Subject: Compression tester for petrol engines

We supply hand tools to car workshops and want to add a compression tester. The mechanic takes out the spark plugs, connects the tester to one cylinder and cranks the engine for four to eight strokes. The tester has to show the peak pressure on a dial and hold it until he has read it and let it go. We expect to sell about 30,000 a year.

It must fit M14 x 1.25 and M18 x 1.5 spark plug holes and seal when tightened by hand. M14 holes often lie at the bottom of a well 22 mm wide and up to 120 mm deep; the M18 holes are open. Nothing may reach more than 14 mm below the plug's seat, or the piston may hit it. For M14 holes we also want a quick check, up to 12 bar, by just holding the tester against the hole.

The dial should read 0 to 300 psi with a mark every 5 psi, and have a second scale in kg/cm². From 50 psi up it should be within 3% of full scale. An occasional overshoot past the end of the scale must not upset the calibration. The mechanic needs the dial at least 300 mm from the plug hole, where he can see it.

Letting the pressure go should take one thumb and no more than 30 N, even at 300 psi. Changing from one engine connection to another must need no tools and work with oily fingers. Valves wear, so a workshop must be able to replace them with ordinary spares.

The gauge head should be no more than 80 mm across and 30 mm deep, and the whole set no more than 500 g. It will live among petrol, oil and warm engines, and it will get knocked about.

The designer's answer:

**What the pressure and the hand do**

300 psi is 20.7 bar, or 2.07 N/mm², and it acts on everything from the plug hole to the gauge. In the quick check the hand must hold the tester against the gas. The cone must seal at the hole's mouth, outside the thread's 14 mm, so 12 bar pushes back with at least 1.2 × π/4 × 14² = 185 N.

**Design decisions**

1. **A hose carries the pressure out of the well.** With a rigid screwed stem, the 70 mm gauge would have to swing round among its neighbours as it is tightened. A braided nitrile hose, 6 mm inside and 12 outside, passes the hand's turn down to the fitting and lets the dial lie where it can be seen. Nitrile stands petrol and oil. The hose is rated for 30 bar working and 120 bar burst. The pointer's stop doesn't hold back the pressure, so the hose must bear the 390 psi, or 26.9 bar, at which the tube is aged, and gas asks for four times that at burst, or 108 bar. A hose for 21 and 63 would fall short of both.

2. **The gas is trapped at the engine end.** A check valve beside the gauge would add the hose to the combustion chamber: π/4 × 6² × 270 mm = 7.6 cm³. A 400 cm³ cylinder with a 44 cm³ chamber would fall from a ratio of 10.1 to 8.8. The check core therefore sits in the nose of the M14 fitting, with its pin 0.3 mm inside the end. It opens at 0.1 bar, which is only 0.5% of full scale.

3. **A Bourdon tube measures.** A sprung piston of 8 mm bore would carry 104 N at full scale, and 3 N of seal friction would already use the whole 3%. The tube has no sliding seal. It is hard phosphor bronze, 10 x 3 mm with a 0.45 wall, bent through 260° on a radius of 25, which leaves 1.3 mm to the case. Taken as a built-in strip, its 7 mm flat side sees 2.07 × 7² / (2 × 0.45²) = 250 MPa. With the bend included I estimate 300, against a proof stress of 450. That leaves out the narrow ends, which in a straight tube see 6 × 6.0 × 2.07 / 0.45² = 370, or 480 at 390 psi. The curved tube must be calculated whole before release, and its section changed if it yields.

4. **Gears turn a short stroke into 270°.** The tip has to move 2.9 mm over the scale, which the same calculation must confirm. Through a 9 mm link and a 6.3 mm tail that swings the sector 27°, and 120:12 teeth make it 270°. Marks 5 psi apart then lie 1.7 mm apart. The link's two pins have 0.1 mm of play each, and 0.2 mm in 2.9 would be 7%, so a hairspring keeps everything loaded one way. The tail is a loop that can be squeezed or spread to set the span.

5. **Both ends of the pointer's travel are stopped.** At rest it meets a pin at true zero. A pin that held back the first 10 psi would let it rest more firmly, but would hide the ticks at 5 and 10. At about 335 psi the sector's edge meets a frame pillar with teeth still in mesh.

6. **The socket carries the works; the case only covers them.** Tube and movement are fixed to a 14 mm square brass socket. The case is screwed to it and has 0.2 to 0.35 mm of air round it at the window. If the movement hung on the 0.8 mm sheet, a dent would move the zero.

7. **A tyre valve core releases the gas.** A bleed screw takes several turns and can be left open. A button needs one thumb and shuts itself. It travels 1.8 mm: 0.8 of gap, so that a core with a high pin still shuts, and 1.0 of push. The cap unscrews so that the core can be changed. A PTFE-lined bush in it guides the button: in a plain brass guide that has run dry, I estimate that a thumb pressing aslant would need up to 41 N.

8. **A ball coupler joins gauge and hose.** A screwed joint would twist the hose or spin the gauge. Here three 3.5 mm balls reach 0.75 mm into the plug's groove under a spring-loaded sleeve, and the plug can swivel. They hold 2.07 × π/4 × 8.5² = 117 N, 39 N each. The plug is case hardened because the balls bear on it at points. The coupler's O-ring is squeezed from 1.5 to 1.2 mm, or 20%.

9. **There are three ways into the engine.** The M14 fitting seals with an O-ring under a 19 mm flange. An M18 adapter screws over it. For the quick check, a rigid stem with a nitrile cone takes the hose's place in the coupler. The push goes from the valve body's nipple straight into the stem, not through the balls. The stem is 237 mm long, because one of 147 would hold the dial only about 220 mm from the hole.

**How it is made at 30,000 a year**

- Case and bezel: drawn from DC01 steel and painted. Ferrules: drawn from C260 brass. Each needs one thickness and rounded corners.
- Dial and pointer: stamped aluminium. Plates, link, tip piece and sector: stamped C260 brass, with the sector's teeth hobbed, so nothing else may stand on the tooth circle.
- Socket, valve body, release parts, coupler, sleeve, fitting and adapter: turned from C360 brass, with reliefs and tap run-out.
- Pointer hub, sector arbor and pillars: turned from C260, which can be riveted.
- Plug and stem: turned steel, with the plug ends hardened and ground. The stem is drilled from both ends.
- Lens: moulded, in acrylic until its material is changed. Cone: compression moulded nitrile.
- Pinion: turned C360 brass, hobbed. Rivets and stop pin: cold headed C260.
- Bourdon tube: rolled from flat tube and stress relieved. Springs and snap ring: coiled.
- Bought: hose, valve cores, guide bush, balls, O-rings and screws.

**Order of assembly**

1. Solder the tube to the socket and the tip piece to the tube; age at 390 psi and leak test.
2. Build the movement, screw it to the socket and rivet the link.
3. Tilt the works into the case, inlet first, and screw them down.
4. Trim the span at the loop, which the dial will cover; then fit dial and pointer, set the zero, add the lens and crimp the bezel.
5. Screw the valve body on with sealant, then fit release housing, core, and cap with its bush pressed in and the button behind it.
6. Build the coupler and screw it on.
7. Crimp the hose ends. Squeezing a ferrule's end from 13.6 to 13.2 mm closes its hole from 7.0 to 6.2, into the tail's groove. Then fit check core, O-rings and adapter.
8. Fit the stem's core and cone, and test holding and venting.

**Check against the brief**

| Target | Verdict |
|---|---|
| M14 and M18 holes | met |
| Peak reached in 4 to 8 strokes, and held | to be tested on an engine, and for leaks |
| Hand-tight seal | to be tested; the turn passes through the hose |
| Well 22 x 120 mm | met: fitting 19 wide, cone 19.5; the stem with its cone reaches 223 out of the coupler |
| 14 mm below the seat | met: 12.2 (M14), 10.2 (M18) |
| Quick check at 12 bar | to be tested; 185 N by hand |
| Scales and marks | met: a tick every 5 psi from 0 to 300, with figures every 50; the second scale has figures every 3 kg/cm² |
| Within 3% | to be tested; the linkage alone bows about 1.3% at mid-scale |
| Overshoot | to be tested; stop at 335 psi, tube aged at 390. Between the two the tube strains against the stop, and whether that bends the loop has to be worked out |
| Dial 300 mm away | met to the dial's centre: about 370 on the hose with it straight, and about 310 on the stem in the quick check. The near rim is then at 275: if the buyer counts from there, the stem must grow by 25 |
| Release, 30 N | to be tested, dry and aslant. Pressed straight, it takes 2.07 × π/4 × 3.1² = 15.6 N plus the core's spring. Pressed 30° aslant, with 3.4 mm of button standing out of the 6 mm bush, the bush bears (6 + 2 × 3.4) / 6 = 2.13 times the side push. At a friction of 0.2 that makes 15.6 / (0.866 − 0.2 × 0.5 × 2.13) = 24 N, and the spring may add 4 N of its own before the thumb needs 30 |
| Change without tools | met at the coupler: 4.3 mm of sleeve travel at about 6 N; to be tested for the M18 adapter, which unscrews by hand but may stick |
| Ordinary spares | open for the release core: its thread is ordinary, but a spare must also bear 26.9 bar; the check core has the tyre thread but must be the light-spring type: will the buyer stock it? |
| Head 80 x 30 mm | met: 70.3 x 26.5 |
| 500 g | to be weighed: about 480, and the braid of the hose may add to that; over 500, the steel stem must be slimmed |
| Petrol, oil, heat and knocks | missed by the lens: petrol crazes acrylic, so it must become clear polyamide or glass; the rest to be tested, also on a warm engine |

**Weak spots**

- The tip's stroke is short, which keeps the tube's stress down but makes the linkage sensitive. Every gauge is trimmed at the loop.
- Holding the cone against 300 psi instead of 12 bar takes 2.07 × π/4 × 14² = 319 N. The case may then take a small set at its screws, so its seat must be checked for that push and stiffened if it yields.
- A ferrule that gripped only the hose could slide off the tail with it, so each tail has a groove into which the ferrule's end is crimped. The end reaches only 0.3 mm behind the tail's edge, and the joint must pass a pull test under pressure.
- The cores are rated at 21 bar, so overshoot relies on their reserve. The stop halts the pointer, not the pressure, and the cores must be tested at 390 psi. Their maker must also rate them for 26.9 bar, or others be chosen.
- A hose for 30 bar may be stiffer than one for 21, and the dial then lies less easily where it is wanted.
- With the pin at true zero nothing presses the pointer onto it, so friction may leave it resting slightly above; the hairspring must overcome it.
- The M18 adapter adds 1.7 cm³ ahead of the check valve, which takes the 400 cm³ cylinder from 10.1 to 9.8 and lowers its reading by over 3%. The 12.8 mm bore ahead of the M14 thread must be narrowed.

**A hose that could still let go**

The pull test on the hose tails and the test of the cores at 390 psi hold up release, because a hose or a core that lets go could hurt the mechanic.

design.py (build123d, millimetres) builds the pieces and their assembly, and ends with product, the parts list, where each made piece names the folder of its shop programs. Its other words: bodies: what moves as one, the first standing still; joins: how the copies of a body hold; joints: a tree, each at 0 in the pose drawn; after: joints that move first; lifted: off the floor for this move; stops: copies that meet at the end of a range; loops: pins that close a linkage; couples: gears, screws, belts and cables; followers: pushed along until they touch; springs: their two ends; order: each copy with the way it comes from, and how far; show: about six seconds of the product at work; comes_out: pulls right out; beside: lies by the product; tube: a soft hose that may be pinched shut; yearly: how many are made in a year; spec: the ratings, loads, sizes and flows of such a product; turn: leaves its place by turning; aside: pushed off its place meanwhile. Part 1 of 2:

FILE: design.py
"""Petrol engine compression tester, 0 to 300 psi: gauge, release valve, quick coupler, hose and rigid adapter."""
from math import acos, asin, atan2, cos, degrees, pi, radians, sin, tan

from build123d import *


def polar(r, angle):
    return Vector(r * cos(radians(angle)), r * sin(radians(angle)))


def flat(at, z, angle=0):
    return Location(Vector(at) + Vector(0, 0, z), angle)


def bearing(v):
    return degrees(atan2(v.Y, v.X))


def elbow(a, arm_a, b, arm_b):
    """Where an arm from a meets an arm from b, to the right of the line from a to b."""
    span = (b - a).length
    return a + polar(arm_a, bearing(b - a) - degrees(acos((arm_a**2 + span**2 - arm_b**2) / (2 * arm_a * span))))


# Turned outlines are lists of (diameter, place along the axis); threads are (diameter, pitch).
AXIS_Z = 10
M18, M14 = (18, 1.5), (14, 1.25)  # standard spark plug threads M18 x 1.5 and M14 x 1.25, of short reach to clear the piston
CLASS_6E = 0.08  # what both are cut under their basic size
# The threads between the hollow pieces are short, and each is stronger than its neck.
# Those in the valve body are drawn tight, and sealed and locked with anaerobic sealant.
R18, PIPE_TAPER, PIPE_GAUGE_L = (9.73, 0.907), 1 / 16, 4  # taper R1/8 in an Rp1/8 port, of ISO 7-1
M10, V8 = (10, 0.75), (7.7, 0.794)  # M10 x 0.75, and the tyre valve thread 8V1 of ISO 4570
M2, M25 = (2, 0.4), (2.5, 0.45)  # the screws go in with thread locker
RELIEF, M2_CLEAR, CASE_SCREW_HOLE = 1.3, 2.2, 2.8

# Case, bezel and lens
CASE_D, CASE_R, GAUGE_H = 68, 2.4, 26.5
CASE_H, FLARE, FLARE_H = 23.5, 0.6, 2  # flared rim, under which the bezel is crimped
CASE_T, WINDOW_W, WINDOW_H = 0.8, 14.4, 14.7
PAD_X, PAD_D, PAD_FOOT_D = -15.5, 14, 23  # raised seat for the socket, which sinks the screw heads
CASE_SCREWS = [(PAD_X, 3.3), (PAD_X, -3.3)]
BEZEL_H, BEZEL_R, BEZEL_BORE = GAUGE_H - CASE_H + FLARE_H, 2.2, 62
BEZEL_T, BEZEL_PLAY = 0.4, 0.3
LENS_D, LENS_T, LENS_H = 68.9, 1.4, GAUGE_H - BEZEL_T - CASE_H - 0.05  # smaller than the rim, which takes the crimp
BEZEL_D = CASE_D + 2 * FLARE + BEZEL_PLAY
CRIMP_H = FLARE_H * (BEZEL_D - CASE_D) / (2 * FLARE)

# Socket, about the dial's centre
SQUARE, SQUARE_R, SOCKET_NECK = 14, 2, -43.3
SOCKET_TIP, SOCKET_END, SOCKET_THREAD_L = -50.5, -6, 6.5
STEP_X, SEAT_X, SEAT_Z, STEP_Z = -20, -12.5, -1, -2  # seat of the movement, and room for the pillars' heads
SOCKET_BORE, SOCKET_BORE_END, PORT_D = 4, -26.5, 2
SLOT_Y, SOLDER_GAP = 2.5, 0.15  # tube and tip piece are soldered with tin-silver in a fixture that sets the lug
SOCKET_TAPER = [(R18[0] + PIPE_TAPER * (x - SOCKET_TIP - PIPE_GAUGE_L), x) for x in (SOCKET_TIP + 0.7, SOCKET_NECK)]
SOCKET_NOSE = [(R18[0] - 1.6, SOCKET_TIP), *SOCKET_TAPER, (R18[0] + 10, SOCKET_NECK + 3.2)]
PAD_H = AXIS_Z - SQUARE / 2 - CASE_T

# Bourdon tube and tip piece
# The tube is hard-drawn CuSn8 with a proof stress of 450 MPa or more, and works at 300 MPa at full scale.
# It is stress relieved after rolling, and aged at 390 psi once it is soldered, before the gauge is calibrated.
TUBE_W, TUBE_H, TUBE_WALL = 3, 10, 0.45
TUBE_R, TUBE_ARC, TUBE_AT, TUBE_TAIL = 25, 260, Vector(-3, 4.5), 3
SLOT_X = TUBE_AT.X - TUBE_R
STRIP, BEND_R, EYE_D, PLAY = 0.6, 0.5, 4, 0.05
CAP_W, CAP_H = TUBE_W + 2 * SOLDER_GAP, 10.4
LAP_L, LAP_H, LUG_L = 3, 9, 4.5
TIP_HEADING = 90 - TUBE_ARC
TUBE_END = TUBE_AT + polar(TUBE_R, 180 - TUBE_ARC) + polar(TUBE_TAIL, TIP_HEADING)
TIP_PIN = TUBE_END + polar(SOLDER_GAP + LUG_L, TIP_HEADING)
# An arc that uncurls evenly swings its tip about the arc's centroid.
UNCURL_AT = TUBE_AT + polar(TUBE_R * sin(radians(TUBE_ARC / 2)) / radians(TUBE_ARC / 2), 180 - TUBE_ARC / 2)

# Gears and linkage
MODULE, PRESSURE_ANGLE, SHIFT, BACKLASH = 0.3, 20, 0.3, 0.03
PINION_TEETH, WHEEL_TEETH, SECTOR_TEETH = 12, 120, 17
SWEEP, RATIO = 270, WHEEL_TEETH / PINION_TEETH
SWING, PIVOT_ANGLE = SWEEP / RATIO, -134
TAIL_R, LOOP_W, LINK_L = 6.3, 1.4, 9
FAN = 360 * SECTOR_TEETH / WHEEL_TEETH
PIVOT = polar(MODULE * (PINION_TEETH + WHEEL_TEETH) / 2, PIVOT_ANGLE)
SECTOR_ANGLE = PIVOT_ANGLE + 180 - SWING / 2
TAIL_PIN = elbow(PIVOT, TAIL_R, TIP_PIN, LINK_L)
TAIL_ANGLE = bearing(TAIL_PIN - PIVOT) - SECTOR_ANGLE

# Frame, rivets and hairspring of the movement
PLATE_T, PLATE_GAP, PLATE_RIM, END_FLOAT = 1, 6, 4, 0.25
PIVOT_D, JOURNAL_D, ARBOR_D, SECTOR_SEAT_D = 2, 2.5, 2.8, 3
PILLARS = [(-15.5, 5), (-15.5, -5)]
PLATE_SCREWS, ACCESS_D = [(-9.7, 3.3), (-9.7, -3.3)], 4.4  # the screws' heads pass through the upper plate
PILLAR_D, SPIGOT_D, PILLAR_HEAD = 4, 3.2, 0.5
PILLAR_THREAD_FROM, PILLAR_THREAD_TO = 5.6, 1.3  # the thread starts below the riveted end, which is counterbored
# Overload stop: at about 335 psi the edge of the sector meets a pillar, with two more teeth still to come into mesh.
TO_STOP = Vector(PILLARS[1]) - PIVOT
STOP_SWING = bearing(TO_STOP) - degrees(asin(PILLAR_D / 2 / TO_STOP.length)) - SECTOR_ANGLE - FAN / 2
FRAME_Z = AXIS_Z + SEAT_Z + PLATE_T
LUG_Z = AXIS_Z + CAP_H / 2 + BEND_R
LINK_Z = LUG_Z - PLAY - STRIP
SECTOR_Z = LINK_Z - PLAY - STRIP
RIVET_D, SHOULDER_D, SHOULDER_L = 1.2, 1.8, STRIP + 2 * PLAY
RIVET_HEAD_D, SET_HEAD_D, SET_HEAD_H = 2.8, 1.9, 0.4
HAIR_T, HAIR_H, HAIR_TURNS, HAIR_HOOK, HAIR_Z = 0.1, 0.8, 5, 120, 12.4
HAIR_R, HAIR_HOOK_R = (ARBOR_D + HAIR_T) / 2, (PILLAR_D + HAIR_T) / 2
HAIR_STEP = (PILLARS[0][1] + HAIR_HOOK_R - HAIR_R) / (2 * HAIR_TURNS)

# Dial and pointer; the stop pin stands at true zero
DIAL_D, DIAL_T, DIAL_HOLE_D = CASE_D - 4, 0.6, 5
DIAL_Z = FRAME_Z + PLATE_GAP + PLATE_T + PILLAR_HEAD
FULL_PSI, PSI_R = 300, 21.9
PSI_PER_KG, KG_STEP, KG_R = 14.22, 0.6, 21.1
LONG_TICK, SHORT_TICK, ARC_DEPTH = (2.8, 0.3), (1.6, 0.18), 0.15  # length and depth of the 90 degree grooves, which are filled with black
# Figures and letters are straight grooves between the keys of a number pad, 789 above 456 above 123, and stop short of each other.
STROKE_DEPTH, STROKE_GAP = 0.15, 0.4
GLYPHS = {"0": "79 93 31 17", "1": "82", "2": "79 96 64 41 13", "3": "79 93 31 46", "5": "97 74 46 63 31", "6": "97 71 13 36 64",
          "8": "79 93 31 17 46", "9": "79 93 31 74 46", "P": "17 79 96 64", "S": "97 74 46 63 31", "I": "82",
          "K": "17 59 53", "G": "97 71 13 36", "/": "19", "C": "97 71 13", "M": "17 79 93 85"}
NEEDLE_L, NEEDLE_ROOT, NEEDLE_TIP = 24.5, 2.2, 0.6
TAIL_L, TAIL_W, BOSS_D, HUB_D, HUB_HEAD = 15.5, 3.2, 5.4, 4, 0.8
POINTER_T, POINTER_Z = 0.4, 20.5
HUB_SHANK_D, HUB_L, HUB_VENT_D = 3.2, 4, 0.8
HUB_BORE, HUB_GRIP, TAPER, PRESS = 2.2, 2, 1 / 10, 0.02  # self-holding taper, on which the zero is set
HUB_Z = POINTER_Z + POINTER_T + HUB_HEAD - HUB_L
PIN_D, PIN_H, PIN_R, PIN_COLLAR_D = 1.2, 3.2, 20.8, 2.2
PIN_SIDE = (PIN_D + NEEDLE_ROOT - (NEEDLE_ROOT - NEEDLE_TIP) * PIN_R / NEEDLE_L) / 2
STOP_PIN = polar(PIN_R, SWEEP / 2) + polar(PIN_SIDE, SWEEP / 2 + 90)

# Short tyre valve core, 19 long, and its chamber: thread 5V1 and 17 degree seat of ISO 20562
V5, CORE_THREAD_L, CORE_BARREL, CORE_L = (5.2, 0.705), 2.6, 12.7, 19
CORE_LIFT, CORE_BRIDGE, CORE_TOP, CORE_SUNK = 1.5, 1.8, 3.8, 4.1
CORE_TAP_L = 4.2  # past the core's thread by the tap's lead and 0.5 to draw the seal tight
SEAT_D, THROAT_D, SEAT_TOP, SEAT_FOOT = 4.5, 3.9, 5.3, 7.3

# Valve body
BODY_AF, BODY_L, BODY_X, RELEASE_Z = 16, 22, -67, 5.3
BODY_BORE, BODY_THREAD_L, BODY_DRILL_L, R18_DRILL = 4, 8, 9.5, 8.8
RELEASE_THREAD_L, RELEASE_DRILL_L, V8_DRILL = 5.7, 6.9, 7
POCKET_D, POCKET_L = 5, 13.2  # room for the core's valve

# Release valve, outward from the body's flat; the cap unscrews with its button, and the core can then be changed
RELEASE_CAP_D, RELEASE_CAP_L, BUTTON_D, BUTTON_TOP = 10, 12.2, 5.9, 16.2
HOUSING_TOP, HOUSING_THREAD_END, HOUSING_NOSE_D, RELEASE_CORE_Z = 2.7, -4.5, 6.5, 2.5
DRIVE_W, DRIVE_DEPTH, CAP_THREAD_L, GUIDE_D, VENT_D = 1.5, 1, 3.9, 6, 1.2
FLANGE_D, FLANGE_T, RECESS_D, BUTTON_VENT_Z = 6.8, 0.7, 4.4, 1.7
BUTTON_TRAVEL, BUTTON_GAP = 1.8, 0.8  # the gap lets a core whose pin stands high still shut
BUTTON_Z = HOUSING_TOP + BUTTON_TRAVEL
BUTTON_L, GUIDE_Z = BUTTON_TOP - BUTTON_Z, BUTTON_Z + FLANGE_T
BUSH_D, BUSH_L, LIP_D, BUSH_Z = 8, 6, 6.2, GUIDE_Z + 0.8  # the bush is pressed in from outside, onto the lip that stops the button
RECESS_L = RELEASE_CORE_Z + CORE_TOP + BUTTON_GAP - BUTTON_Z
VENT_Z = (CAP_THREAD_L + GUIDE_Z) / 2

# Quick coupler, from its mouth
COUPLER_L, COUPLER_D, COUPLER_RIM_D, COUPLER_RIM_L = 23, 16, 18, 2.5
COUPLER_BORE, BORE_L, CAGE_D, CAGE_L = 8.5, 14, 13.8, 15.9
M10_DRILL, COUPLER_THREAD_L = 9.3, 7.7
BALLS, BALL_D, BALL_Z, BALL_LIFT = 3, 3.5, 4.5, 0.8
BALL_HOLE_D, BALL_LIP_D, BALL_SEAT_R = 3.6, 3.1, 4.45  # stepped holes, whose lip keeps the balls out of the bore
SEAL_Z, SEAL_GROOVE_D, SEAL_GROOVE_W = 11.3, 10.8, 2
RING_Z, RING_WIRE, RING_ARC, RING_PRELOAD = 1.5, 0.7, 330, 10
RING_GROOVE_D, RING_GROOVE_R = CAGE_D - 0.6, 0.5
RING_R = (RING_GROOVE_D + RING_WIRE) / 2
SLEEVE_D, SLEEVE_FRONT, SLEEVE_BACK = 19.5, -0.2, 16.2
SLEEVE_GROOVE_Z, SLEEVE_GROOVE_W, SLEEVE_GROOVE_D = 4.7, 1.3, 18.5
KNURL_TEETH, KNURL_PITCH, KNURL_DEPTH = 54, 1.8, 0.25  # diamonds round the sleeve, their length and their height
LOCK_D, LOCK_FROM, LOCK_TO, FREE_D = CAGE_D + 0.1, 2, 5.2, COUPLER_D + 0.1
SLEEVE_TRAVEL, BALL_R = COUPLER_L - COUPLER_RIM_L - SLEEVE_BACK, (LOCK_D - BALL_D) / 2
SPRING_WIRE, SPRING_D, SPRING_COILS = 0.8, 15.7, 3
SPRING_FREE, SPRING_L = 23, CAGE_L - LOCK_TO  # free and fitted
COUPLER_X = BODY_X - COUPLER_L

# Plug, hose and ferrules
PLUG_D, PLUG_L, COLLAR_D, COLLAR_END = COUPLER_BORE - 0.1, 19, 10.5, 23
PLUG_GROOVE_Z, PLUG_GROOVE_D, PLUG_GROOVE_W, PLUG_GROOVE_FLOOR = 12, 6.5, 3.5, 1.6
OVERTRAVEL = 0.1  # pushed home, the plug lands on the valve body's nipple while the balls still lie free in its groove
NIPPLE_L = COUPLER_L - BALL_Z - PLUG_GROOVE_Z - OVERTRAVEL
BARBS, BARB_D, BARB_ROOT_D, BARB_PITCH = 4, 6.8, 6, 3
BARB_NECK, HOSE_BORE = 2.5, 6
FERRULE_D, FERRULE_L, FERRULE_R = 13.2, 16, 1.2
TAIL_GROOVE_D, TAIL_GROOVE_W = 6, 0.5  # the ferrule's end is crimped into this groove
FERRULE_T, FERRULE_HOLE_D = 0.4, TAIL_GROOVE_D + 0.2
CRIMP_D, CRIMP_FROM, CRIMP_TO, RIBS, RIB_D = 11.7, 4.7, 12.3, 10, 0.8
HOSE_D, HOSE_BEND = 12, [(-161, -2.5), (-198, -9.5), (-223, -31), (-219.5, -57), (-192.5, -82)]
PLUG_X = COUPLER_X + BALL_Z + PLUG_GROOVE_Z

# M14 fitting and M18 adapter, each from its nose
FITTING_AF, FITTING_HEX_L, GROOVE_W = 15, 3.5, 2.65
FITTING_THREAD_L, FITTING_GROOVE_D = 9.5, 12.3
SHOULDER_FLANGE_D, SHOULDER_FLANGE_T = 19, 1.5  # the gasket face of an M14 spark plug, which backs the O-ring
ADAPTER_AF, ADAPTER_L, ADAPTER_HEX_L, ADAPTER_D, ADAPTER_THREAD_L = 22, 27, 6.5, 21, 7.5
ADAPTER_BORE, ADAPTER_TAP_L, ADAPTER_GROOVE_D = 12.8, 15.6, 15.4
ADAPTER_RECESS_D, ADAPTER_STOP = SHOULDER_FLANGE_D + 0.4, ADAPTER_L - SHOULDER_FLANGE_T  # takes the fitting's flange
ADAPTER_SEAL_D, ADAPTER_SEAL_L, ADAPTER_SEAL_ANGLE = 17.5, 3, 20  # tapered seat, whose mouth is wider than the O-ring
FITTING_SHOULDER = FITTING_THREAD_L + GROOVE_W
FITTING_HEX_Z = FITTING_SHOULDER + SHOULDER_FLANGE_T
FITTING_BACK = FITTING_HEX_Z + FITTING_HEX_L
NOSE_X, NOSE_Y, NOSE_HEADING, NOSE_ROLL, HOSE_TILT = -105, -132, -27, 19, -1.2

# Rigid adapter, from its plug end
STEM_D, STEM_AT, STEM_HEADING = 11, (-199.5, -43.5, 5.1), -5
CONE_D, CONE_L, CONE_STRAIGHT, CONE_TIP_D, CONE_Z = 19.5, 33, 20.5, 10, 207
CONE_R, CONE_BLEND, CONE_BORE = 1, 6, 4
STEM_L, STEM_BORE, NECK_D, NECK_Z = 237, 3, 7.5, 221  # the neck backs the cone where it seals
BEAD_D, BEAD_Z, CONE_GRIP = 8.7, 227, 0.4  # the cone is stretched over a bead
STEM_THROAT_Z = STEM_L - CORE_L - 3
STEM_TILT = degrees(asin((CONE_D - STEM_D) / 2 / (CONE_Z - PLUG_L)))


def barb(z):
    """Hose tail for a 6 mm bore, from a shoulder at z."""
    points = [(TAIL_GROOVE_D, z), (TAIL_GROOVE_D, z + TAIL_GROOVE_W), (BARB_D, z + TAIL_GROOVE_W), (BARB_D, z + BARB_NECK - 1), (BARB_ROOT_D, z + BARB_NECK)]
    for k in range(BARBS):
        start = z + BARB_NECK + k * BARB_PITCH
        points += [(BARB_D, start + 0.4), (BARB_D, start + 0.7), (BARB_ROOT_D, start + BARB_PITCH - 0.3), (BARB_ROOT_D, start + BARB_PITCH)]
    return points[:-2] + [(BARB_ROOT_D - 0.6, points[-1][1])]


def chamber(mouth, z, way):
    """Thread and seat for a valve core whose thread starts at z; way is the direction into the piece."""
    thread_end = z + way * CORE_TAP_L
    return [(V5[0], mouth), (V5[0], thread_end), (SEAT_D, thread_end), (SEAT_D, z + way * SEAT_TOP), (THROAT_D, z + way * SEAT_FOOT)]


def point(d):
    """Length of a 118 degree drill point."""
    return d / 2 / tan(radians(59))


def uncurl(swing):
    """The angle by which the tube opens to swing the sector so far."""
    tip = elbow(PIVOT + polar(TAIL_R, SECTOR_ANGLE + TAIL_ANGLE + swing), LINK_L, UNCURL_AT, (TIP_PIN - UNCURL_AT).length)
    return bearing(tip - UNCURL_AT) - bearing(TIP_PIN - UNCURL_AT)


UNCURL = uncurl(SWING)  # 5 degrees, or 2.9 mm at the tip, from the stop pin to 300 psi
PLUG_END = [(PLUG_D - 1, 0), (PLUG_D, 0.9), (PLUG_D, PLUG_GROOVE_Z - PLUG_GROOVE_W / 2), (PLUG_GROOVE_D, PLUG_GROOVE_Z - PLUG_GROOVE_FLOOR / 2),
            (PLUG_GROOVE_D, PLUG_GROOVE_Z + PLUG_GROOVE_FLOOR / 2), (PLUG_D, PLUG_GROOVE_Z + PLUG_GROOVE_W / 2), (PLUG_D, PLUG_L)]
PLUG = PLUG_END + [(COLLAR_D - 0.6, PLUG_L), (COLLAR_D, PLUG_L + 0.3), (COLLAR_D, COLLAR_END)] + barb(COLLAR_END)
STEM = PLUG_END + [(STEM_D - 1, PLUG_L), (STEM_D, PLUG_L + 0.5), (STEM_D, NECK_Z - 0.5), (STEM_D - 1, NECK_Z), (NECK_D, NECK_Z),
                   (NECK_D, BEAD_Z - 0.6), (BEAD_D, BEAD_Z), (BEAD_D, BEAD_Z + 0.4), (NECK_D, BEAD_Z + 2.5), (NECK_D, STEM_L - 0.4), (NECK_D - 0.8, STEM_L)]
FERRULE = [(FERRULE_D, 0), (FERRULE_D, CRIMP_FROM - 1.5), (CRIMP_D, CRIMP_FROM), (CRIMP_D, CRIMP_TO), (FERRULE_D, CRIMP_TO + 1.5), (FERRULE_D, FERRULE_L)]
FITTING = [(M14[0] - 2, 0), (M14[0], 1), (M14[0], FITTING_SHOULDER), (SHOULDER_FLANGE_D - 0.4, FITTING_SHOULDER), (SHOULDER_FLANGE_D, FITTING_SHOULDER + 0.2),
           (SHOULDER_FLANGE_D, FITTING_BACK - 1.1), (FITTING_AF, FITTING_BACK)] + barb(FITTING_BACK)
ADAPTER = [(M18[0] - 2.2, 0), (M18[0], 1.1), (M18[0], ADAPTER_THREAD_L + GROOVE_W), (ADAPTER_D - 0.8, ADAPTER_THREAD_L + GROOVE_W),
           (ADAPTER_D, ADAPTER_THREAD_L + GROOVE_W + 0.4), (ADAPTER_D, ADAPTER_L - ADAPTER_HEX_L), (ADAPTER_AF + 4, ADAPTER_L - ADAPTER_HEX_L + 1.4),
           (ADAPTER_AF + 4, ADAPTER_L - 1.4), (ADAPTER_D, ADAPTER_L)]
ADAPTER_MOUTH = [(ADAPTER_RECESS_D, ADAPTER_L), (ADAPTER_RECESS_D, ADAPTER_STOP), (ADAPTER_SEAL_D, ADAPTER_STOP),
                 (ADAPTER_SEAL_D - 2 * ADAPTER_SEAL_L * tan(radians(ADAPTER_SEAL_ANGLE)), ADAPTER_STOP - ADAPTER_SEAL_L)]

BODY = [(M10[0] - 1.2, -NIPPLE_L), (M10[0], 0.6 - NIPPLE_L), (M10[0], 0), (BODY_AF + 1, 0), (BODY_AF + 3, 0.5), (BODY_AF + 3, BODY_L - 1.6), (BODY_AF - 1.5, BODY_L)]
RELEASE_PORT = [(V8[0], 0), (V8[0], RELEASE_THREAD_L), (V8_DRILL, RELEASE_THREAD_L), (V8_DRILL, RELEASE_DRILL_L),
                (POCKET_D, RELEASE_DRILL_L + point(V8_DRILL - POCKET_D)), (POCKET_D, POCKET_L), (0, POCKET_L + point(POCKET_D))]
HOUSING_NOSE = [(d, -RELEASE_DRILL_L - point(V8_DRILL - d)) for d in (HOUSING_NOSE_D - 1, HOUSING_NOSE_D)]  # lands on the port's conical floor
HOUSING = HOUSING_NOSE + [(HOUSING_NOSE_D, HOUSING_THREAD_END - 0.6), (V8[0], HOUSING_THREAD_END), (V8[0], HOUSING_TOP - 0.4), (V8[0] - 0.8, HOUSING_TOP)]
RELEASE_CAP = [(RELEASE_CAP_D, 0), (RELEASE_CAP_D, RELEASE_CAP_L - 0.6), (RELEASE_CAP_D - 1.2, RELEASE_CAP_L)]
BUTTON = [(FLANGE_D, 0), (FLANGE_D, FLANGE_T), (BUTTON_D, FLANGE_T), (BUTTON_D, BUTTON_L - 0.5), (BUTTON_D - 1, BUTTON_L)]
COUPLER = [(CAGE_D - 0.6, 0), (CAGE_D, 0.3), (CAGE_D, CAGE_L), (COUPLER_D, CAGE_L), (COUPLER_D, COUPLER_L - COUPLER_RIM_L), (COUPLER_RIM_D - 0.6, COUPLER_L - COUPLER_RIM_L),
           (COUPLER_RIM_D, COUPLER_L - COUPLER_RIM_L + 0.3), (COUPLER_RIM_D, COUPLER_L - 0.4), (COUPLER_RIM_D - 0.8, COUPLER_L)]
COUPLER_MOUTH = [(COUPLER_BORE + 0.8, 0), (COUPLER_BORE, 0.6), (COUPLER_BORE, BORE_L - point(M10_DRILL - COUPLER_BORE))]

SLEEVE = [(SLEEVE_D - 1.2, SLEEVE_FRONT), (SLEEVE_D, SLEEVE_FRONT + 0.6), (SLEEVE_D, SLEEVE_BACK - 0.6), (SLEEVE_D - 1.2, SLEEVE_BACK)]
SLEEVE_INSIDE = [(FREE_D, SLEEVE_FRONT), (FREE_D, LOCK_FROM - (FREE_D - LOCK_D) / 2), (LOCK_D, LOCK_FROM), (LOCK_D, LOCK_TO), (FREE_D, LOCK_TO), (FREE_D, SLEEVE_BACK)]
# Arbors and pillars, from the top of the lower plate
TEETH_FROM, TEETH_TO, PINION_D = SECTOR_Z - FRAME_Z - 1, PLATE_GAP + PLAY - END_FLOAT, MODULE * (PINION_TEETH + 2 + 2 * SHIFT)
TAPER_TO = HUB_Z - FRAME_Z + HUB_GRIP
TAPER_FROM = TAPER_TO - (JOURNAL_D - PLAY - HUB_BORE - PRESS) / TAPER
FOOT = [(PIVOT_D - PLAY, -PLATE_T), (PIVOT_D - PLAY, PLAY)]
PINION = FOOT + [(ARBOR_D, PLAY), (ARBOR_D, TEETH_FROM), (PINION_D, TEETH_FROM), (PINION_D, TEETH_TO), (JOURNAL_D - PLAY, TEETH_TO),
                 (JOURNAL_D - PLAY, TAPER_FROM), (HUB_BORE + PRESS, TAPER_TO)]
ARBOR = FOOT + [(PILLAR_D, PLAY), (PILLAR_D, SECTOR_Z - FRAME_Z), (SECTOR_SEAT_D, SECTOR_Z - FRAME_Z), (SECTOR_SEAT_D, TEETH_TO), (PIVOT_D - PLAY, TEETH_TO),
                (PIVOT_D - PLAY, PLATE_GAP + PLATE_T - 0.3), (PIVOT_D - 0.6, PLATE_GAP + PLATE_T)]
RIVET = [(RIVET_D, 0), (SHOULDER_D, 0), (SHOULDER_D, SHOULDER_L), (RIVET_HEAD_D, SHOULDER_L), (RIVET_HEAD_D, SHOULDER_L + STRIP)]
PIN = [(PIN_D, 0), (PIN_COLLAR_D, 0), (PIN_COLLAR_D, 0.5), (PIN_D, 0.5), (PIN_D, PIN_H)]
HUB = [(HUB_D - 0.4, 0), (HUB_D, 0.2), (HUB_D, POINTER_Z - HUB_Z), (HUB_SHANK_D, POINTER_Z - HUB_Z)]
HUB_INSIDE = [(HUB_BORE + TAPER * HUB_GRIP, 0), (HUB_BORE, HUB_GRIP), (HUB_BORE, HUB_GRIP + 0.7),
              (HUB_VENT_D, HUB_GRIP + 0.7 + point(HUB_BORE - HUB_VENT_D)), (HUB_VENT_D, HUB_L)]


def half_section(outline):
    """The face between a turned outline and the z axis."""
    with BuildSketch(Plane.XZ) as section:
        Polygon((0, outline[0][1]), *[(d / 2, z) for d, z in outline], *[(0, outline[-1][1])][:outline[-1][0] > 0], align=None)
    return section.sketch


def band(inner_d, outer_d, z, width):
    """The section of a groove or a collar that starts at z."""
    with BuildSketch(Plane.XZ) as section:
        with Locations((inner_d / 2, z)):
            Rectangle((outer_d - inner_d) / 2, width, align=Align.MIN)
    return section.sketch


def cup(d, height, radius):
    """The solid form of a drawn cup that stands on z = 0."""
    with BuildPart() as form:
        Cylinder(d / 2, height, align=(Align.CENTER, Align.CENTER, Align.MIN))
        fillet(form.edges().sort_by(Axis.Z)[0], radius)
    return form.part


def tooth(teeth, shift):
    """One involute tooth on the x axis."""
    alpha = radians(PRESSURE_ANGLE)
    base, root, tip = MODULE * teeth / 2 * cos(alpha), MODULE * (teeth / 2 + shift - 1.25), MODULE * (teeth / 2 + shift + 1)
    half = (pi / 2 + 2 * shift * tan(alpha) - BACKLASH / MODULE) / teeth + tan(alpha) - alpha
    low = max(base, root)
    flank = [polar(r, degrees(half - tan(acos(base / r)) + acos(base / r))) for r in (low, (low + tip) / 2, tip)]
    with BuildSketch() as shape:
        with BuildLine():
            Line(polar(root - MODULE, 0), polar(root - MODULE, bearing(flank[0])))
            Line(polar(root - MODULE, bearing(flank[0])), flank[0])
            ThreePointArc(*flank)
            mirror(about=Plane.XZ)
            Line(flank[2], (flank[2].X, -flank[2].Y))
        make_face()
    return shape.sketch


def dial_angle(psi):
    return SWEEP / 2 - SWEEP * psi / FULL_PSI


# Each scale: the radius of its arc, the way its ticks point, and their angles; every fifth is long.
SCALES = [(PSI_R, 1, {k: dial_angle(5 * k) for k in range(61)}),
          (KG_R, -1, {k: dial_angle(KG_STEP * PSI_PER_KG * k) for k in range(36)})]
# Each legend: its text, its height, and the radius and angle of its middle.
LEGENDS = [*[(str(psi), 4, 27.6, dial_angle(psi)) for psi in range(0, FULL_PSI + 1, 50)],
           *[(str(kg), 2.4, 15.9, dial_angle(PSI_PER_KG * kg)) for kg in range(0, 22, 3)],
           ("PSI", 2.4, -27.6, 0), ("KG/CM2", 2.4, -21.5, 0)]


def strokes(text, height, r, angle):
    """The length and the place of each stroke of a legend, whose letters point up along x."""
    for k, glyph in enumerate(text):
        column = 3 * (k - (len(text) - 1) / 2) - 1
        for keys in GLYPHS[glyph].split():
            start, end = [Vector(height / 2 * ((int(key) - 1) // 3 - 1), -height / 4 * ((int(key) - 1) % 3 + column)) for key in keys]
            at = flat(polar(r, angle), DIAL_T, angle) * flat(start, 0, bearing(end - start)) * Pos(X=STROKE_GAP)
            yield round((end - start).length - 2 * STROKE_GAP, 3), at


def tick(length, depth):
    """An engraved line along x, below z = 0."""
    with BuildPart() as line:
        with BuildSketch(Plane.YZ):
            Polygon((-depth, 0), (0, -depth), (depth, 0), align=None)
        extrude(amount=length)
        with Locations((0, 0), (length, 0)):
            Cone(0, depth, depth, align=(Align.CENTER, Align.CENTER, Align.MAX))
    return line.part


def case_form(inset, height):
    """The outside of the case (inset 0) or its inside (inset one thickness)."""
    shift = inset * (PAD_H / (PAD_FOOT_D - PAD_D))
    with BuildPart() as form:
        with Locations((0, 0, inset)):
            add(cup(CASE_D - 2 * inset, height - inset, CASE_R - inset))
        with Locations((0, 0, CASE_H - FLARE_H)):
            rise = height - CASE_H + FLARE_H
            Cone(CASE_D / 2 - inset, CASE_D / 2 - inset + rise * FLARE / FLARE_H, rise, align=(Align.CENTER, Align.CENTER, Align.MIN))
        with Locations((PAD_X, 0, inset)):
            Cone(PAD_FOOT_D / 2 + shift, PAD_D / 2 + shift, PAD_H, align=(Align.CENTER, Align.CENTER, Align.MIN), mode=Mode.SUBTRACT)
        rims = form.edges().filter_by(GeomType.CIRCLE).filter_by(lambda e: e.radius < PAD_FOOT_D).sort_by(Axis.Z)
        fillet(rims[-1], CASE_R - CASE_T + inset)
        fillet(rims[0], CASE_R - inset)
    return form.part


def make_case():
    with BuildPart() as case:
        add(case_form(0, CASE_H))
        add(case_form(CASE_T, CASE_H), mode=Mode.SUBTRACT)
        with BuildSketch(Plane.YZ.offset(-CASE_D / 2)):  # window, close round the socket
            with Locations((0, AXIS_Z)):
                RectangleRounded(WINDOW_W, WINDOW_H, SQUARE_R)
        extrude(amount=3, mode=Mode.SUBTRACT)
        with Locations(*CASE_SCREWS):
            Hole(CASE_SCREW_HOLE / 2)
    return case.part


def make_bezel():
    """With its skirt crimped under the case's rim."""
    knee = BEZEL_H - CRIMP_H
    with BuildPart() as bezel:
        for inset, mode in (0, Mode.ADD), (BEZEL_T, Mode.SUBTRACT):
            wall = 2 * (BEZEL_T - inset)
            with Locations((0, 0, inset)):
                add(cup(BEZEL_D + wall, knee - inset, BEZEL_R - inset), mode=mode)
            revolve(half_section([(BEZEL_D + wall, knee), (CASE_D + wall, BEZEL_H)]), Axis.Z, mode=mode)
        Hole(BEZEL_BORE / 2)
    return bezel.part


def make_lens():
    with BuildPart() as lens:
        add(cup(LENS_D, LENS_H, BEZEL_R - BEZEL_T))
        with Locations((0, 0, LENS_T)):
            add(cup(LENS_D - 2 * LENS_T, LENS_H, BEZEL_R - BEZEL_T - LENS_T), mode=Mode.SUBTRACT)
    return lens.part


def make_dial():
    with BuildPart() as dial:
        with BuildSketch():
            Circle(DIAL_D / 2)
            Circle(DIAL_HOLE_D / 2, mode=Mode.SUBTRACT)
            with Locations(*PILLARS):
                Circle(M2_CLEAR / 2, mode=Mode.SUBTRACT)
            with Locations(STOP_PIN):
                Circle(PIN_D / 2, mode=Mode.SUBTRACT)
        extrude(amount=DIAL_T)
        for r, side, angles in SCALES:
            last = min(angles.values())
            with BuildSketch(Plane.XZ.rotated((0, 0, last))):
                Polygon((r - ARC_DEPTH, DIAL_T), (r, DIAL_T - ARC_DEPTH), (r + ARC_DEPTH, DIAL_T), align=None)
            revolve(axis=Axis.Z, revolution_arc=SWEEP / 2 - last, mode=Mode.SUBTRACT)
            for long, (length, depth) in enumerate((SHORT_TICK, LONG_TICK)):
                with Locations(*[flat(polar(r, angle), DIAL_T, angle) for k, angle in angles.items() if (k % 5 == 0) == long]):
                    add(tick(length - depth, depth).moved(Rot(Z=90 - 90 * side) * Pos(X=depth - ARC_DEPTH)), mode=Mode.SUBTRACT)
        marks = [mark for legend in LEGENDS for mark in strokes(*legend)]
        for length in sorted({size for size, at in marks}):
            with Locations(*[at for size, at in marks if size == length]):
                add(tick(length, STROKE_DEPTH), mode=Mode.SUBTRACT)
    return dial.part


def make_stop_pin():
    with BuildPart() as pin:
        revolve(half_section([(PIN_D, -DIAL_T), *PIN]), Axis.Z)
        revolve(half_section([(SET_HEAD_D, -DIAL_T - SET_HEAD_H), (SET_HEAD_D, -DIAL_T)]), Axis.Z)
    return pin.part


def make_pointer():
    with BuildPart() as pointer:
        with BuildSketch():
            Polygon((0, -NEEDLE_ROOT / 2), (NEEDLE_L, -NEEDLE_TIP / 2), (NEEDLE_L, NEEDLE_TIP / 2), (0, NEEDLE_ROOT / 2), align=None)
            Polygon((0, NEEDLE_ROOT / 2), (TAIL_W / 2 - TAIL_L, TAIL_W / 2), (TAIL_W / 2 - TAIL_L, -TAIL_W / 2), (0, -NEEDLE_ROOT / 2), align=None)
            with Locations((TAIL_W / 2 - TAIL_L, 0)):
                Circle(TAIL_W / 2)
            Circle(BOSS_D / 2)
            Circle(HUB_SHANK_D / 2, mode=Mode.SUBTRACT)
        extrude(amount=POINTER_T)
    return pointer.part


def make_pointer_hub():
    with BuildPart() as hub:
        revolve(half_section(HUB + [(HUB_SHANK_D, HUB_L - HUB_HEAD), (HUB_D, HUB_L - HUB_HEAD), (HUB_D, HUB_L)]), Axis.Z)
        fillet(hub.edges().sort_by(Axis.Z)[-1], HUB_HEAD / 2)  # the head is riveted over the pointer
        revolve(half_section(HUB_INSIDE), Axis.Z, mode=Mode.SUBTRACT)
    return hub.part


def make_socket():
    with BuildPart() as socket:
        with BuildSketch(Plane.YZ.offset(SOCKET_TIP)):
            RectangleRounded(SQUARE, SQUARE, SQUARE_R)
        extrude(amount=SOCKET_END - SOCKET_TIP)
        revolve(half_section(SOCKET_NOSE + [(SOCKET_NOSE[-1][0], SOCKET_END)]).rotate(Axis.Y, 90), Axis.X, mode=Mode.INTERSECT)
        revolve(half_section([(SOCKET_BORE, SOCKET_TIP), (SOCKET_BORE, SOCKET_BORE_END), (0, SOCKET_BORE_END + point(SOCKET_BORE))]).rotate(Axis.Y, 90), Axis.X, mode=Mode.SUBTRACT)
        with BuildSketch(Plane.XZ):
            Polygon((STEP_X, SQUARE), (STEP_X, STEP_Z), (SEAT_X, STEP_Z), (SEAT_X, SEAT_Z), (0, SEAT_Z), (0, SQUARE), align=None)
        extrude(amount=SQUARE, both=True, mode=Mode.SUBTRACT)
        with BuildSketch(Plane.XZ.offset(-SLOT_Y)):  # slot for the tube
            with Locations((SLOT_X, 0)):
                SlotOverall(TUBE_H + 2 * SOLDER_GAP, TUBE_W + 2 * SOLDER_GAP, rotation=90)
        extrude(amount=-SQUARE, mode=Mode.SUBTRACT)
        with Locations(Location((SLOT_X, 0, 0), (-90, 0, 0))):
            Cylinder(PORT_D / 2, SLOT_Y, align=(Align.CENTER, Align.CENTER, Align.MIN), mode=Mode.SUBTRACT)
        with Locations(*PLATE_SCREWS):
            Hole(M2[0] / 2)
        with Locations(*CASE_SCREWS):
            Hole(M25[0] / 2)
    return socket.part


def make_bourdon_tube():
    with BuildPart() as tube:
        with BuildLine():
            root = Line((SLOT_X, SLOT_Y), (SLOT_X, TUBE_AT.Y))
            arc = JernArc(root @ 1, root % 1, TUBE_R, -TUBE_ARC)
            Line(arc @ 1, TUBE_END)
        with BuildSketch(Plane(root @ 0, x_dir=(1, 0, 0), z_dir=root % 0)):
            SlotOverall(TUBE_H, TUBE_W, rotation=90)
            offset(amount=-TUBE_WALL, mode=Mode.SUBTRACT)
        sweep()
    return tube.part


def make_tip_piece():
    """A channel that caps the tube's end at x = 0, with a lug for the link."""
    with BuildPart() as tip:
        with BuildSketch():
            with Locations((STRIP, 0)):
                RectangleRounded(3 * LAP_L, CAP_W + 2 * STRIP, BEND_R + STRIP, align=(Align.MAX, Align.CENTER))
            RectangleRounded(3 * LAP_L, CAP_W, BEND_R, align=(Align.MAX, Align.CENTER), mode=Mode.SUBTRACT)
            Rectangle(2 * LAP_L, 3 * CAP_W, mode=Mode.INTERSECT)
        extrude(amount=LAP_H / 2, both=True)
        with BuildSketch(Plane.XZ) as side:
            top = CAP_H / 2 + BEND_R
            Polygon((0, -CAP_H / 2), (STRIP, -CAP_H / 2), (STRIP, top), (LUG_L, top), (LUG_L, top + STRIP), (0, top + STRIP), align=None)
            fillet(side.vertices().sort_by_distance((STRIP, top))[0], BEND_R)
            fillet(side.vertices().sort_by_distance((0, top + STRIP))[0], BEND_R + STRIP)
        extrude(amount=CAP_W / 2 - BEND_R, both=True)
        with Locations((LUG_L, 0, top + STRIP / 2)):
            Cylinder(EYE_D / 2, STRIP)
            Hole(RIVET_D / 2)
    return tip.part


def make_link():
    with BuildPart() as link:
        with BuildSketch():
            with Locations((LINK_L / 2, 0)):
                SlotCenterToCenter(LINK_L, EYE_D)
            with Locations((0, 0), (LINK_L, 0)):
                Circle(SHOULDER_D / 2 + PLAY, mode=Mode.SUBTRACT)
        extrude(amount=STRIP)
    return link.part


def make_link_rivet():
    with BuildPart() as rivet:
        revolve(half_section([(RIVET_D, -STRIP), *RIVET]), Axis.Z)
        revolve(half_section([(SET_HEAD_D, -STRIP - SET_HEAD_H), (SET_HEAD_D, -STRIP)]), Axis.Z)
    return rivet.part


def sector_blank(radius):
    """The fan up to that radius, its boss, and the looped tail that is squeezed or spread to set the span."""
    with BuildSketch() as blank:
        with Locations(Location(polar(TAIL_R / 2, TAIL_ANGLE), TAIL_ANGLE)):
            Circle((TAIL_R + LOOP_W) / 2)
            Circle((TAIL_R - LOOP_W) / 2, mode=Mode.SUBTRACT)
            Rectangle(2 * TAIL_R, TAIL_R, align=(Align.CENTER, Align.MIN), mode=Mode.SUBTRACT)
        with BuildLine():
            Polyline(polar(radius, FAN / 2), (0, 0), polar(radius, -FAN / 2))
            CenterArc((0, 0), radius, -FAN / 2, FAN)
        make_face()
        Circle(SECTOR_SEAT_D)
        Circle(SECTOR_SEAT_D / 2, mode=Mode.SUBTRACT)
        with Locations(polar(TAIL_R, TAIL_ANGLE)):
            Circle(EYE_D / 2)
            Circle(RIVET_D / 2, mode=Mode.SUBTRACT)
    return blank.sketch


def make_sector():
    span = 360 * (SECTOR_TEETH - 1) / WHEEL_TEETH
    with BuildPart() as sector:
        with BuildSketch():
            add(sector_blank(MODULE * (WHEEL_TEETH / 2 - SHIFT - 1.25)))
            with PolarLocations(0, SECTOR_TEETH, -span / 2, span, endpoint=True):
                add(tooth(WHEEL_TEETH, -SHIFT))
        extrude(amount=STRIP)
    return sector.part


def make_sector_arbor():
    with BuildPart() as arbor:
        revolve(half_section(ARBOR), Axis.Z)
        lip = SECTOR_Z + STRIP - FRAME_Z  # the seat's end is staked down over the sector
        revolve(band(SECTOR_SEAT_D, PILLAR_D, lip, 0.25), Axis.Z)
        revolve(band(JOURNAL_D, PILLAR_D, lip + 0.25, PLATE_T), Axis.Z, mode=Mode.SUBTRACT)
    return arbor.part


def make_pinion():
    with BuildPart() as pinion:
        revolve(half_section([(min(d, ARBOR_D), z) for d, z in PINION if d < PINION_D or z == TEETH_TO]), Axis.Z)
        with BuildSketch(Plane.XY.offset(TEETH_FROM)):
            Circle(PINION_D / 2 - 2.25 * MODULE)
            with PolarLocations(0, PINION_TEETH):
                add(tooth(PINION_TEETH, SHIFT))
        extrude(amount=TEETH_TO - TEETH_FROM)
    return pinion.part


def make_hairspring():
    """It is fitted so that it opens as the pointer rises, which keeps its coils apart."""
    with BuildPart() as spring:
        with BuildLine():
            for k in range(2 * HAIR_TURNS):
                coil = CenterArc((0, HAIR_STEP * (k % 2)), HAIR_R + k * HAIR_STEP, 90 + 180 * (k % 2), 180)
            tail = Line(coil @ 1, (PILLARS[0][0], (coil @ 1).Y))
            JernArc(tail @ 1, tail % 1, HAIR_HOOK_R, HAIR_HOOK)
        with BuildSketch(Plane.YZ):
            with Locations((HAIR_R, 0)):
                Rectangle(HAIR_T, HAIR_H)
        sweep()
    return spring.part


def plate(pinion_hole, screw_hole):
    with BuildPart() as frame:
        with BuildSketch():
            Polygon((0, 0), *PILLARS, (PIVOT.X, PIVOT.Y), align=None)
            offset(amount=PLATE_RIM)
        extrude(amount=PLATE_T)
        for d, places in (pinion_hole, [(0, 0)]), (PIVOT_D, [PIVOT]), (SPIGOT_D, PILLARS), (screw_hole, PLATE_SCREWS):
            with Locations(*places):
                Hole(d / 2)
    return frame.part


def make_lower_plate():
    return plate(PIVOT_D, M2_CLEAR)


def make_upper_plate():
    return plate(JOURNAL_D, ACCESS_D)

def make_pillar():
    top = PLATE_GAP + PLATE_T + PILLAR_HEAD
    with BuildPart() as pillar:
        revolve(half_section([(PILLAR_D, -PLATE_T - PILLAR_HEAD), (PILLAR_D, top)]), Axis.Z)
        for z in -PLATE_T, PLATE_GAP:  # each end is staked over its plate
            revolve(band(SPIGOT_D, PILLAR_D, z, PLATE_T), Axis.Z, mode=Mode.SUBTRACT)
        with Locations((0, 0, top)):
            CounterBoreHole(M2[0] / 2, M2_CLEAR / 2, top - PILLAR_THREAD_FROM, top - PILLAR_THREAD_TO)
        Hole((M2[0] - M2[1]) / 2)
    return pillar.part


def make_valve_body():
    thread_end, drilled = BODY_L - BODY_THREAD_L, BODY_L - BODY_DRILL_L
    with BuildPart() as body:
        with BuildSketch(Plane.XY.offset(-NIPPLE_L)):
            RegularPolygon(BODY_AF / 2, 6, major_radius=False)
        extrude(amount=NIPPLE_L + BODY_L)
        revolve(half_section(BODY), Axis.Z, mode=Mode.INTERSECT)
        revolve(band(M10[0] - 1.2, M10[0], -RELIEF, RELIEF), Axis.Z, mode=Mode.SUBTRACT)
        revolve(half_section([(BODY_BORE, -NIPPLE_L), (BODY_BORE, drilled - point(R18_DRILL - BODY_BORE)), (R18_DRILL, drilled),
                              (R18_DRILL, thread_end), (R18[0], thread_end), (R18[0], BODY_L)]), Axis.Z, mode=Mode.SUBTRACT)
        revolve(Location((0, -BODY_AF / 2, RELEASE_Z), (-90, 0, 0)) * half_section(RELEASE_PORT), Axis((0, 0, RELEASE_Z), (0, 1, 0)), mode=Mode.SUBTRACT)
    return body.part


def make_release_housing():
    """A threaded nipple round the core, with a slot for the screwdriver."""
    with BuildPart() as housing:
        revolve(half_section(HOUSING), Axis.Z)
        revolve(half_section(chamber(HOUSING_TOP, RELEASE_CORE_Z, -1) + [(THROAT_D, HOUSING[0][1])]), Axis.Z, mode=Mode.SUBTRACT)
        with Locations((0, 0, HOUSING_TOP)):
            Box(2 * V8[0], DRIVE_W, 2 * DRIVE_DEPTH, mode=Mode.SUBTRACT)
    return housing.part

def make_release_cap():
    """Holds the button's flange, and the bush that guides the button."""
    with BuildPart() as cap:
        revolve(half_section(RELEASE_CAP), Axis.Z)
        revolve(half_section([(V8[0], 0), (V8[0], CAP_THREAD_L), (V8_DRILL, CAP_THREAD_L), (V8_DRILL, GUIDE_Z), (LIP_D, GUIDE_Z), (LIP_D, BUSH_Z),
                              (BUSH_D - PRESS, BUSH_Z), (BUSH_D - PRESS, RELEASE_CAP_L)]), Axis.Z, mode=Mode.SUBTRACT)
        with Locations(Location((0, 0, VENT_Z), (90, 0, 0))):  # vent
            Cylinder(VENT_D / 2, RELEASE_CAP_D, align=(Align.CENTER, Align.CENTER, Align.MIN), mode=Mode.SUBTRACT)
    return cap.part


def make_guide_bush():
    with BuildPart() as bush:
        revolve(band(GUIDE_D, BUSH_D, 0, BUSH_L), Axis.Z)
    return bush.part


def make_button():
    with BuildPart() as button:
        revolve(half_section(BUTTON), Axis.Z)
        Hole(RECESS_D / 2, RECESS_L)
        with Locations(Location((0, 0, BUTTON_VENT_Z), (90, 0, 0))):  # lets the gas out of the recess
            Hole(VENT_D / 2)
    return button.part


def make_valve_core():
    """The fixed part of a tyre valve core; its spring lies inside."""
    with BuildPart() as core:
        revolve(half_section([(4, -CORE_BRIDGE), (4, 0), (V5[0], 0), (V5[0], CORE_THREAD_L), (4.2, CORE_THREAD_L), (4.2, SEAT_TOP), (SEAT_D, SEAT_TOP),
                              (THROAT_D, SEAT_FOOT), (3.1, SEAT_FOOT), (3.1, CORE_BARREL)]), Axis.Z)
        revolve(half_section([(1.1, -CORE_BRIDGE), (1.1, 0.4 - CORE_BRIDGE), (2.3, 0.4 - CORE_BRIDGE), (2.3, CORE_BARREL)]), Axis.Z, mode=Mode.SUBTRACT)
        with Locations((0, 1.8, 0), (0, -1.8, 0)):
            Box(V5[0], 2, CORE_BRIDGE, align=(Align.CENTER, Align.CENTER, Align.MAX), mode=Mode.SUBTRACT)
    return core.part


def make_core_pin():
    with BuildPart() as pin:
        revolve(half_section([(1.6, -CORE_TOP), (1.6, -CORE_BRIDGE - CORE_LIFT), (1, -CORE_BRIDGE - CORE_LIFT), (1, CORE_BARREL),
                              (2.9, CORE_BARREL), (2.9, CORE_BARREL + 1.3), (1, CORE_BARREL + 1.3), (1, CORE_L - CORE_TOP)]), Axis.Z)
    return pin.part


def make_coupler_body():
    with BuildPart() as body:
        revolve(half_section(COUPLER), Axis.Z)
        revolve(half_section(COUPLER_MOUTH + [(M10_DRILL, BORE_L), (M10_DRILL, COUPLER_L)]), Axis.Z, mode=Mode.SUBTRACT)
        with Locations((0, 0, COUPLER_L)):
            Hole(M10[0] / 2, COUPLER_THREAD_L)
        revolve(band(COUPLER_BORE, SEAL_GROOVE_D, SEAL_Z - SEAL_GROOVE_W / 2, SEAL_GROOVE_W), Axis.Z, mode=Mode.SUBTRACT)
        with Locations((0, 0, RING_Z)):
            Torus(RING_GROOVE_D / 2 + RING_GROOVE_R, RING_GROOVE_R, mode=Mode.SUBTRACT)
        hole = half_section([(BALL_HOLE_D, CAGE_D), (BALL_HOLE_D, BALL_SEAT_R), (BALL_LIP_D, BALL_SEAT_R - point(BALL_HOLE_D - BALL_LIP_D)), (BALL_LIP_D, BALL_D)])
        with Locations((0, 0, BALL_Z)), PolarLocations(0, BALLS):
            add(Solid.revolve(hole.face(), 360, Axis.Z), rotation=(0, 90, 0), mode=Mode.SUBTRACT)
    return body.part


def make_sleeve():
    """Diamond knurled on both sides of its groove."""
    root, across, along = SLEEVE_D / 2 - KNURL_DEPTH, pi * SLEEVE_D / KNURL_TEETH / 2, KNURL_PITCH / 2
    rows = [(k, SLEEVE_GROOVE_Z + side * (SLEEVE_GROOVE_W / 2 + k * along)) for side in (-1, 1) for k in range(1, int(SLEEVE_BACK / along))]
    with BuildPart() as diamond:
        with BuildSketch(Plane.YZ.offset(root - 0.02)):
            Polygon((across, 0), (0, along), (-across, 0), (0, -along), align=None)
            scale(by=0.9)
        loft([diamond.pending_faces[0], Vertex(SLEEVE_D / 2, 0, 0)])
    with BuildPart() as sleeve:
        revolve(half_section([(min(d, 2 * root), z) for d, z in SLEEVE]), Axis.Z)
        revolve(half_section(SLEEVE_INSIDE), Axis.Z, mode=Mode.SUBTRACT)
        revolve(band(SLEEVE_GROOVE_D, SLEEVE_D, SLEEVE_GROOVE_Z - SLEEVE_GROOVE_W / 2, SLEEVE_GROOVE_W), Axis.Z, mode=Mode.SUBTRACT)
        with Locations(*[flat((0, 0), z, 180 * k / KNURL_TEETH) for k, z in rows if SLEEVE[1][1] + along < z < SLEEVE[2][1] - along]), PolarLocations(0, KNURL_TEETH):
            add(diamond.part, clean=False)
    return sleeve.part


def make_sleeve_spring():
    with BuildPart() as spring:
        revolve(band(SPRING_D - 2 * SPRING_WIRE, SPRING_D, 0, SPRING_L), Axis.Z)
    return spring.part


def make_snap_ring():
    with BuildPart() as ring:
        with BuildSketch(Plane.XZ):
            with Locations((RING_R, 0)):
                Circle(RING_WIRE / 2)
        revolve(axis=Axis.Z, revolution_arc=RING_ARC)
    return ring.part


def make_plug():
    with BuildPart() as plug:
        revolve(half_section(PLUG), Axis.Z)
        Hole(BODY_BORE / 2)
    return plug.part


def make_ferrule():
    """As crimped: ten dies leave a waist, with a rib between each two, and the end is closed into the tail's groove."""
    inside = [(d - 2 * FERRULE_T, max(z, FERRULE_T)) for d, z in FERRULE]
    with BuildPart() as ferrule:
        revolve(half_section(FERRULE), Axis.Z)
        with Locations((0, 0, CRIMP_FROM - 1.2)), PolarLocations(CRIMP_D / 2, RIBS):
            Cylinder(RIB_D / 2, CRIMP_TO - CRIMP_FROM + 2.4, align=(Align.CENTER, Align.CENTER, Align.MIN))
        revolve(half_section(inside), Axis.Z, mode=Mode.SUBTRACT)
        rims = ferrule.edges().filter_by(GeomType.CIRCLE).group_by(Axis.Z)
        fillet(rims[1], FERRULE_R - FERRULE_T)
        fillet(rims[0], FERRULE_R)
        Hole(FERRULE_HOLE_D / 2)
    return ferrule.part


def make_hose():
    start, end = (Plane(at).offset(FERRULE_L) for at in AT_FERRULES)
    with BuildPart() as neck:
        revolve(half_section([(min(d - FERRULE_T, HOSE_D), max(z, FERRULE_R)) for d, z in FERRULE]), Axis.Z)
        Hole(HOSE_BORE / 2)
    with BuildPart() as hose:
        with BuildLine():
            Spline(start.origin, *[(AT_HOSE * Pos(at)).position for at in HOSE_BEND], end.origin, tangents=(start.z_dir, -end.z_dir))
        with BuildSketch(start):
            Circle(HOSE_D / 2)
            Circle(HOSE_BORE / 2, mode=Mode.SUBTRACT)
        sweep()
        with Locations(*AT_FERRULES):
            add(neck.part)
    return hose.part


def make_m14_fitting():
    with BuildPart() as fitting:
        revolve(half_section(FITTING), Axis.Z)
        with BuildSketch(Plane.XY.offset(FITTING_HEX_Z)):
            Circle(SHOULDER_FLANGE_D)
            RegularPolygon(FITTING_AF / 2, 6, major_radius=False, mode=Mode.SUBTRACT)
        extrude(amount=FITTING_HEX_L, mode=Mode.SUBTRACT)
        revolve(band(FITTING_GROOVE_D, M14[0], FITTING_THREAD_L, GROOVE_W), Axis.Z, mode=Mode.SUBTRACT)
        revolve(half_section(chamber(0, CORE_SUNK, 1) + [(THROAT_D, FITTING[-1][1])]), Axis.Z, mode=Mode.SUBTRACT)
    return fitting.part


def make_m18_adapter():
    with BuildPart() as adapter:
        with BuildSketch():
            RegularPolygon(ADAPTER_AF / 2, 6, major_radius=False)
        extrude(amount=ADAPTER_L)
        revolve(half_section(ADAPTER), Axis.Z, mode=Mode.INTERSECT)
        revolve(band(ADAPTER_GROOVE_D, M18[0], ADAPTER_THREAD_L, GROOVE_W), Axis.Z, mode=Mode.SUBTRACT)
        revolve(half_section(ADAPTER_MOUTH + [(M14[0], ADAPTER_STOP - ADAPTER_SEAL_L), (M14[0], ADAPTER_L - ADAPTER_TAP_L)]), Axis.Z, mode=Mode.SUBTRACT)
        Hole(ADAPTER_BORE / 2)
    return adapter.part
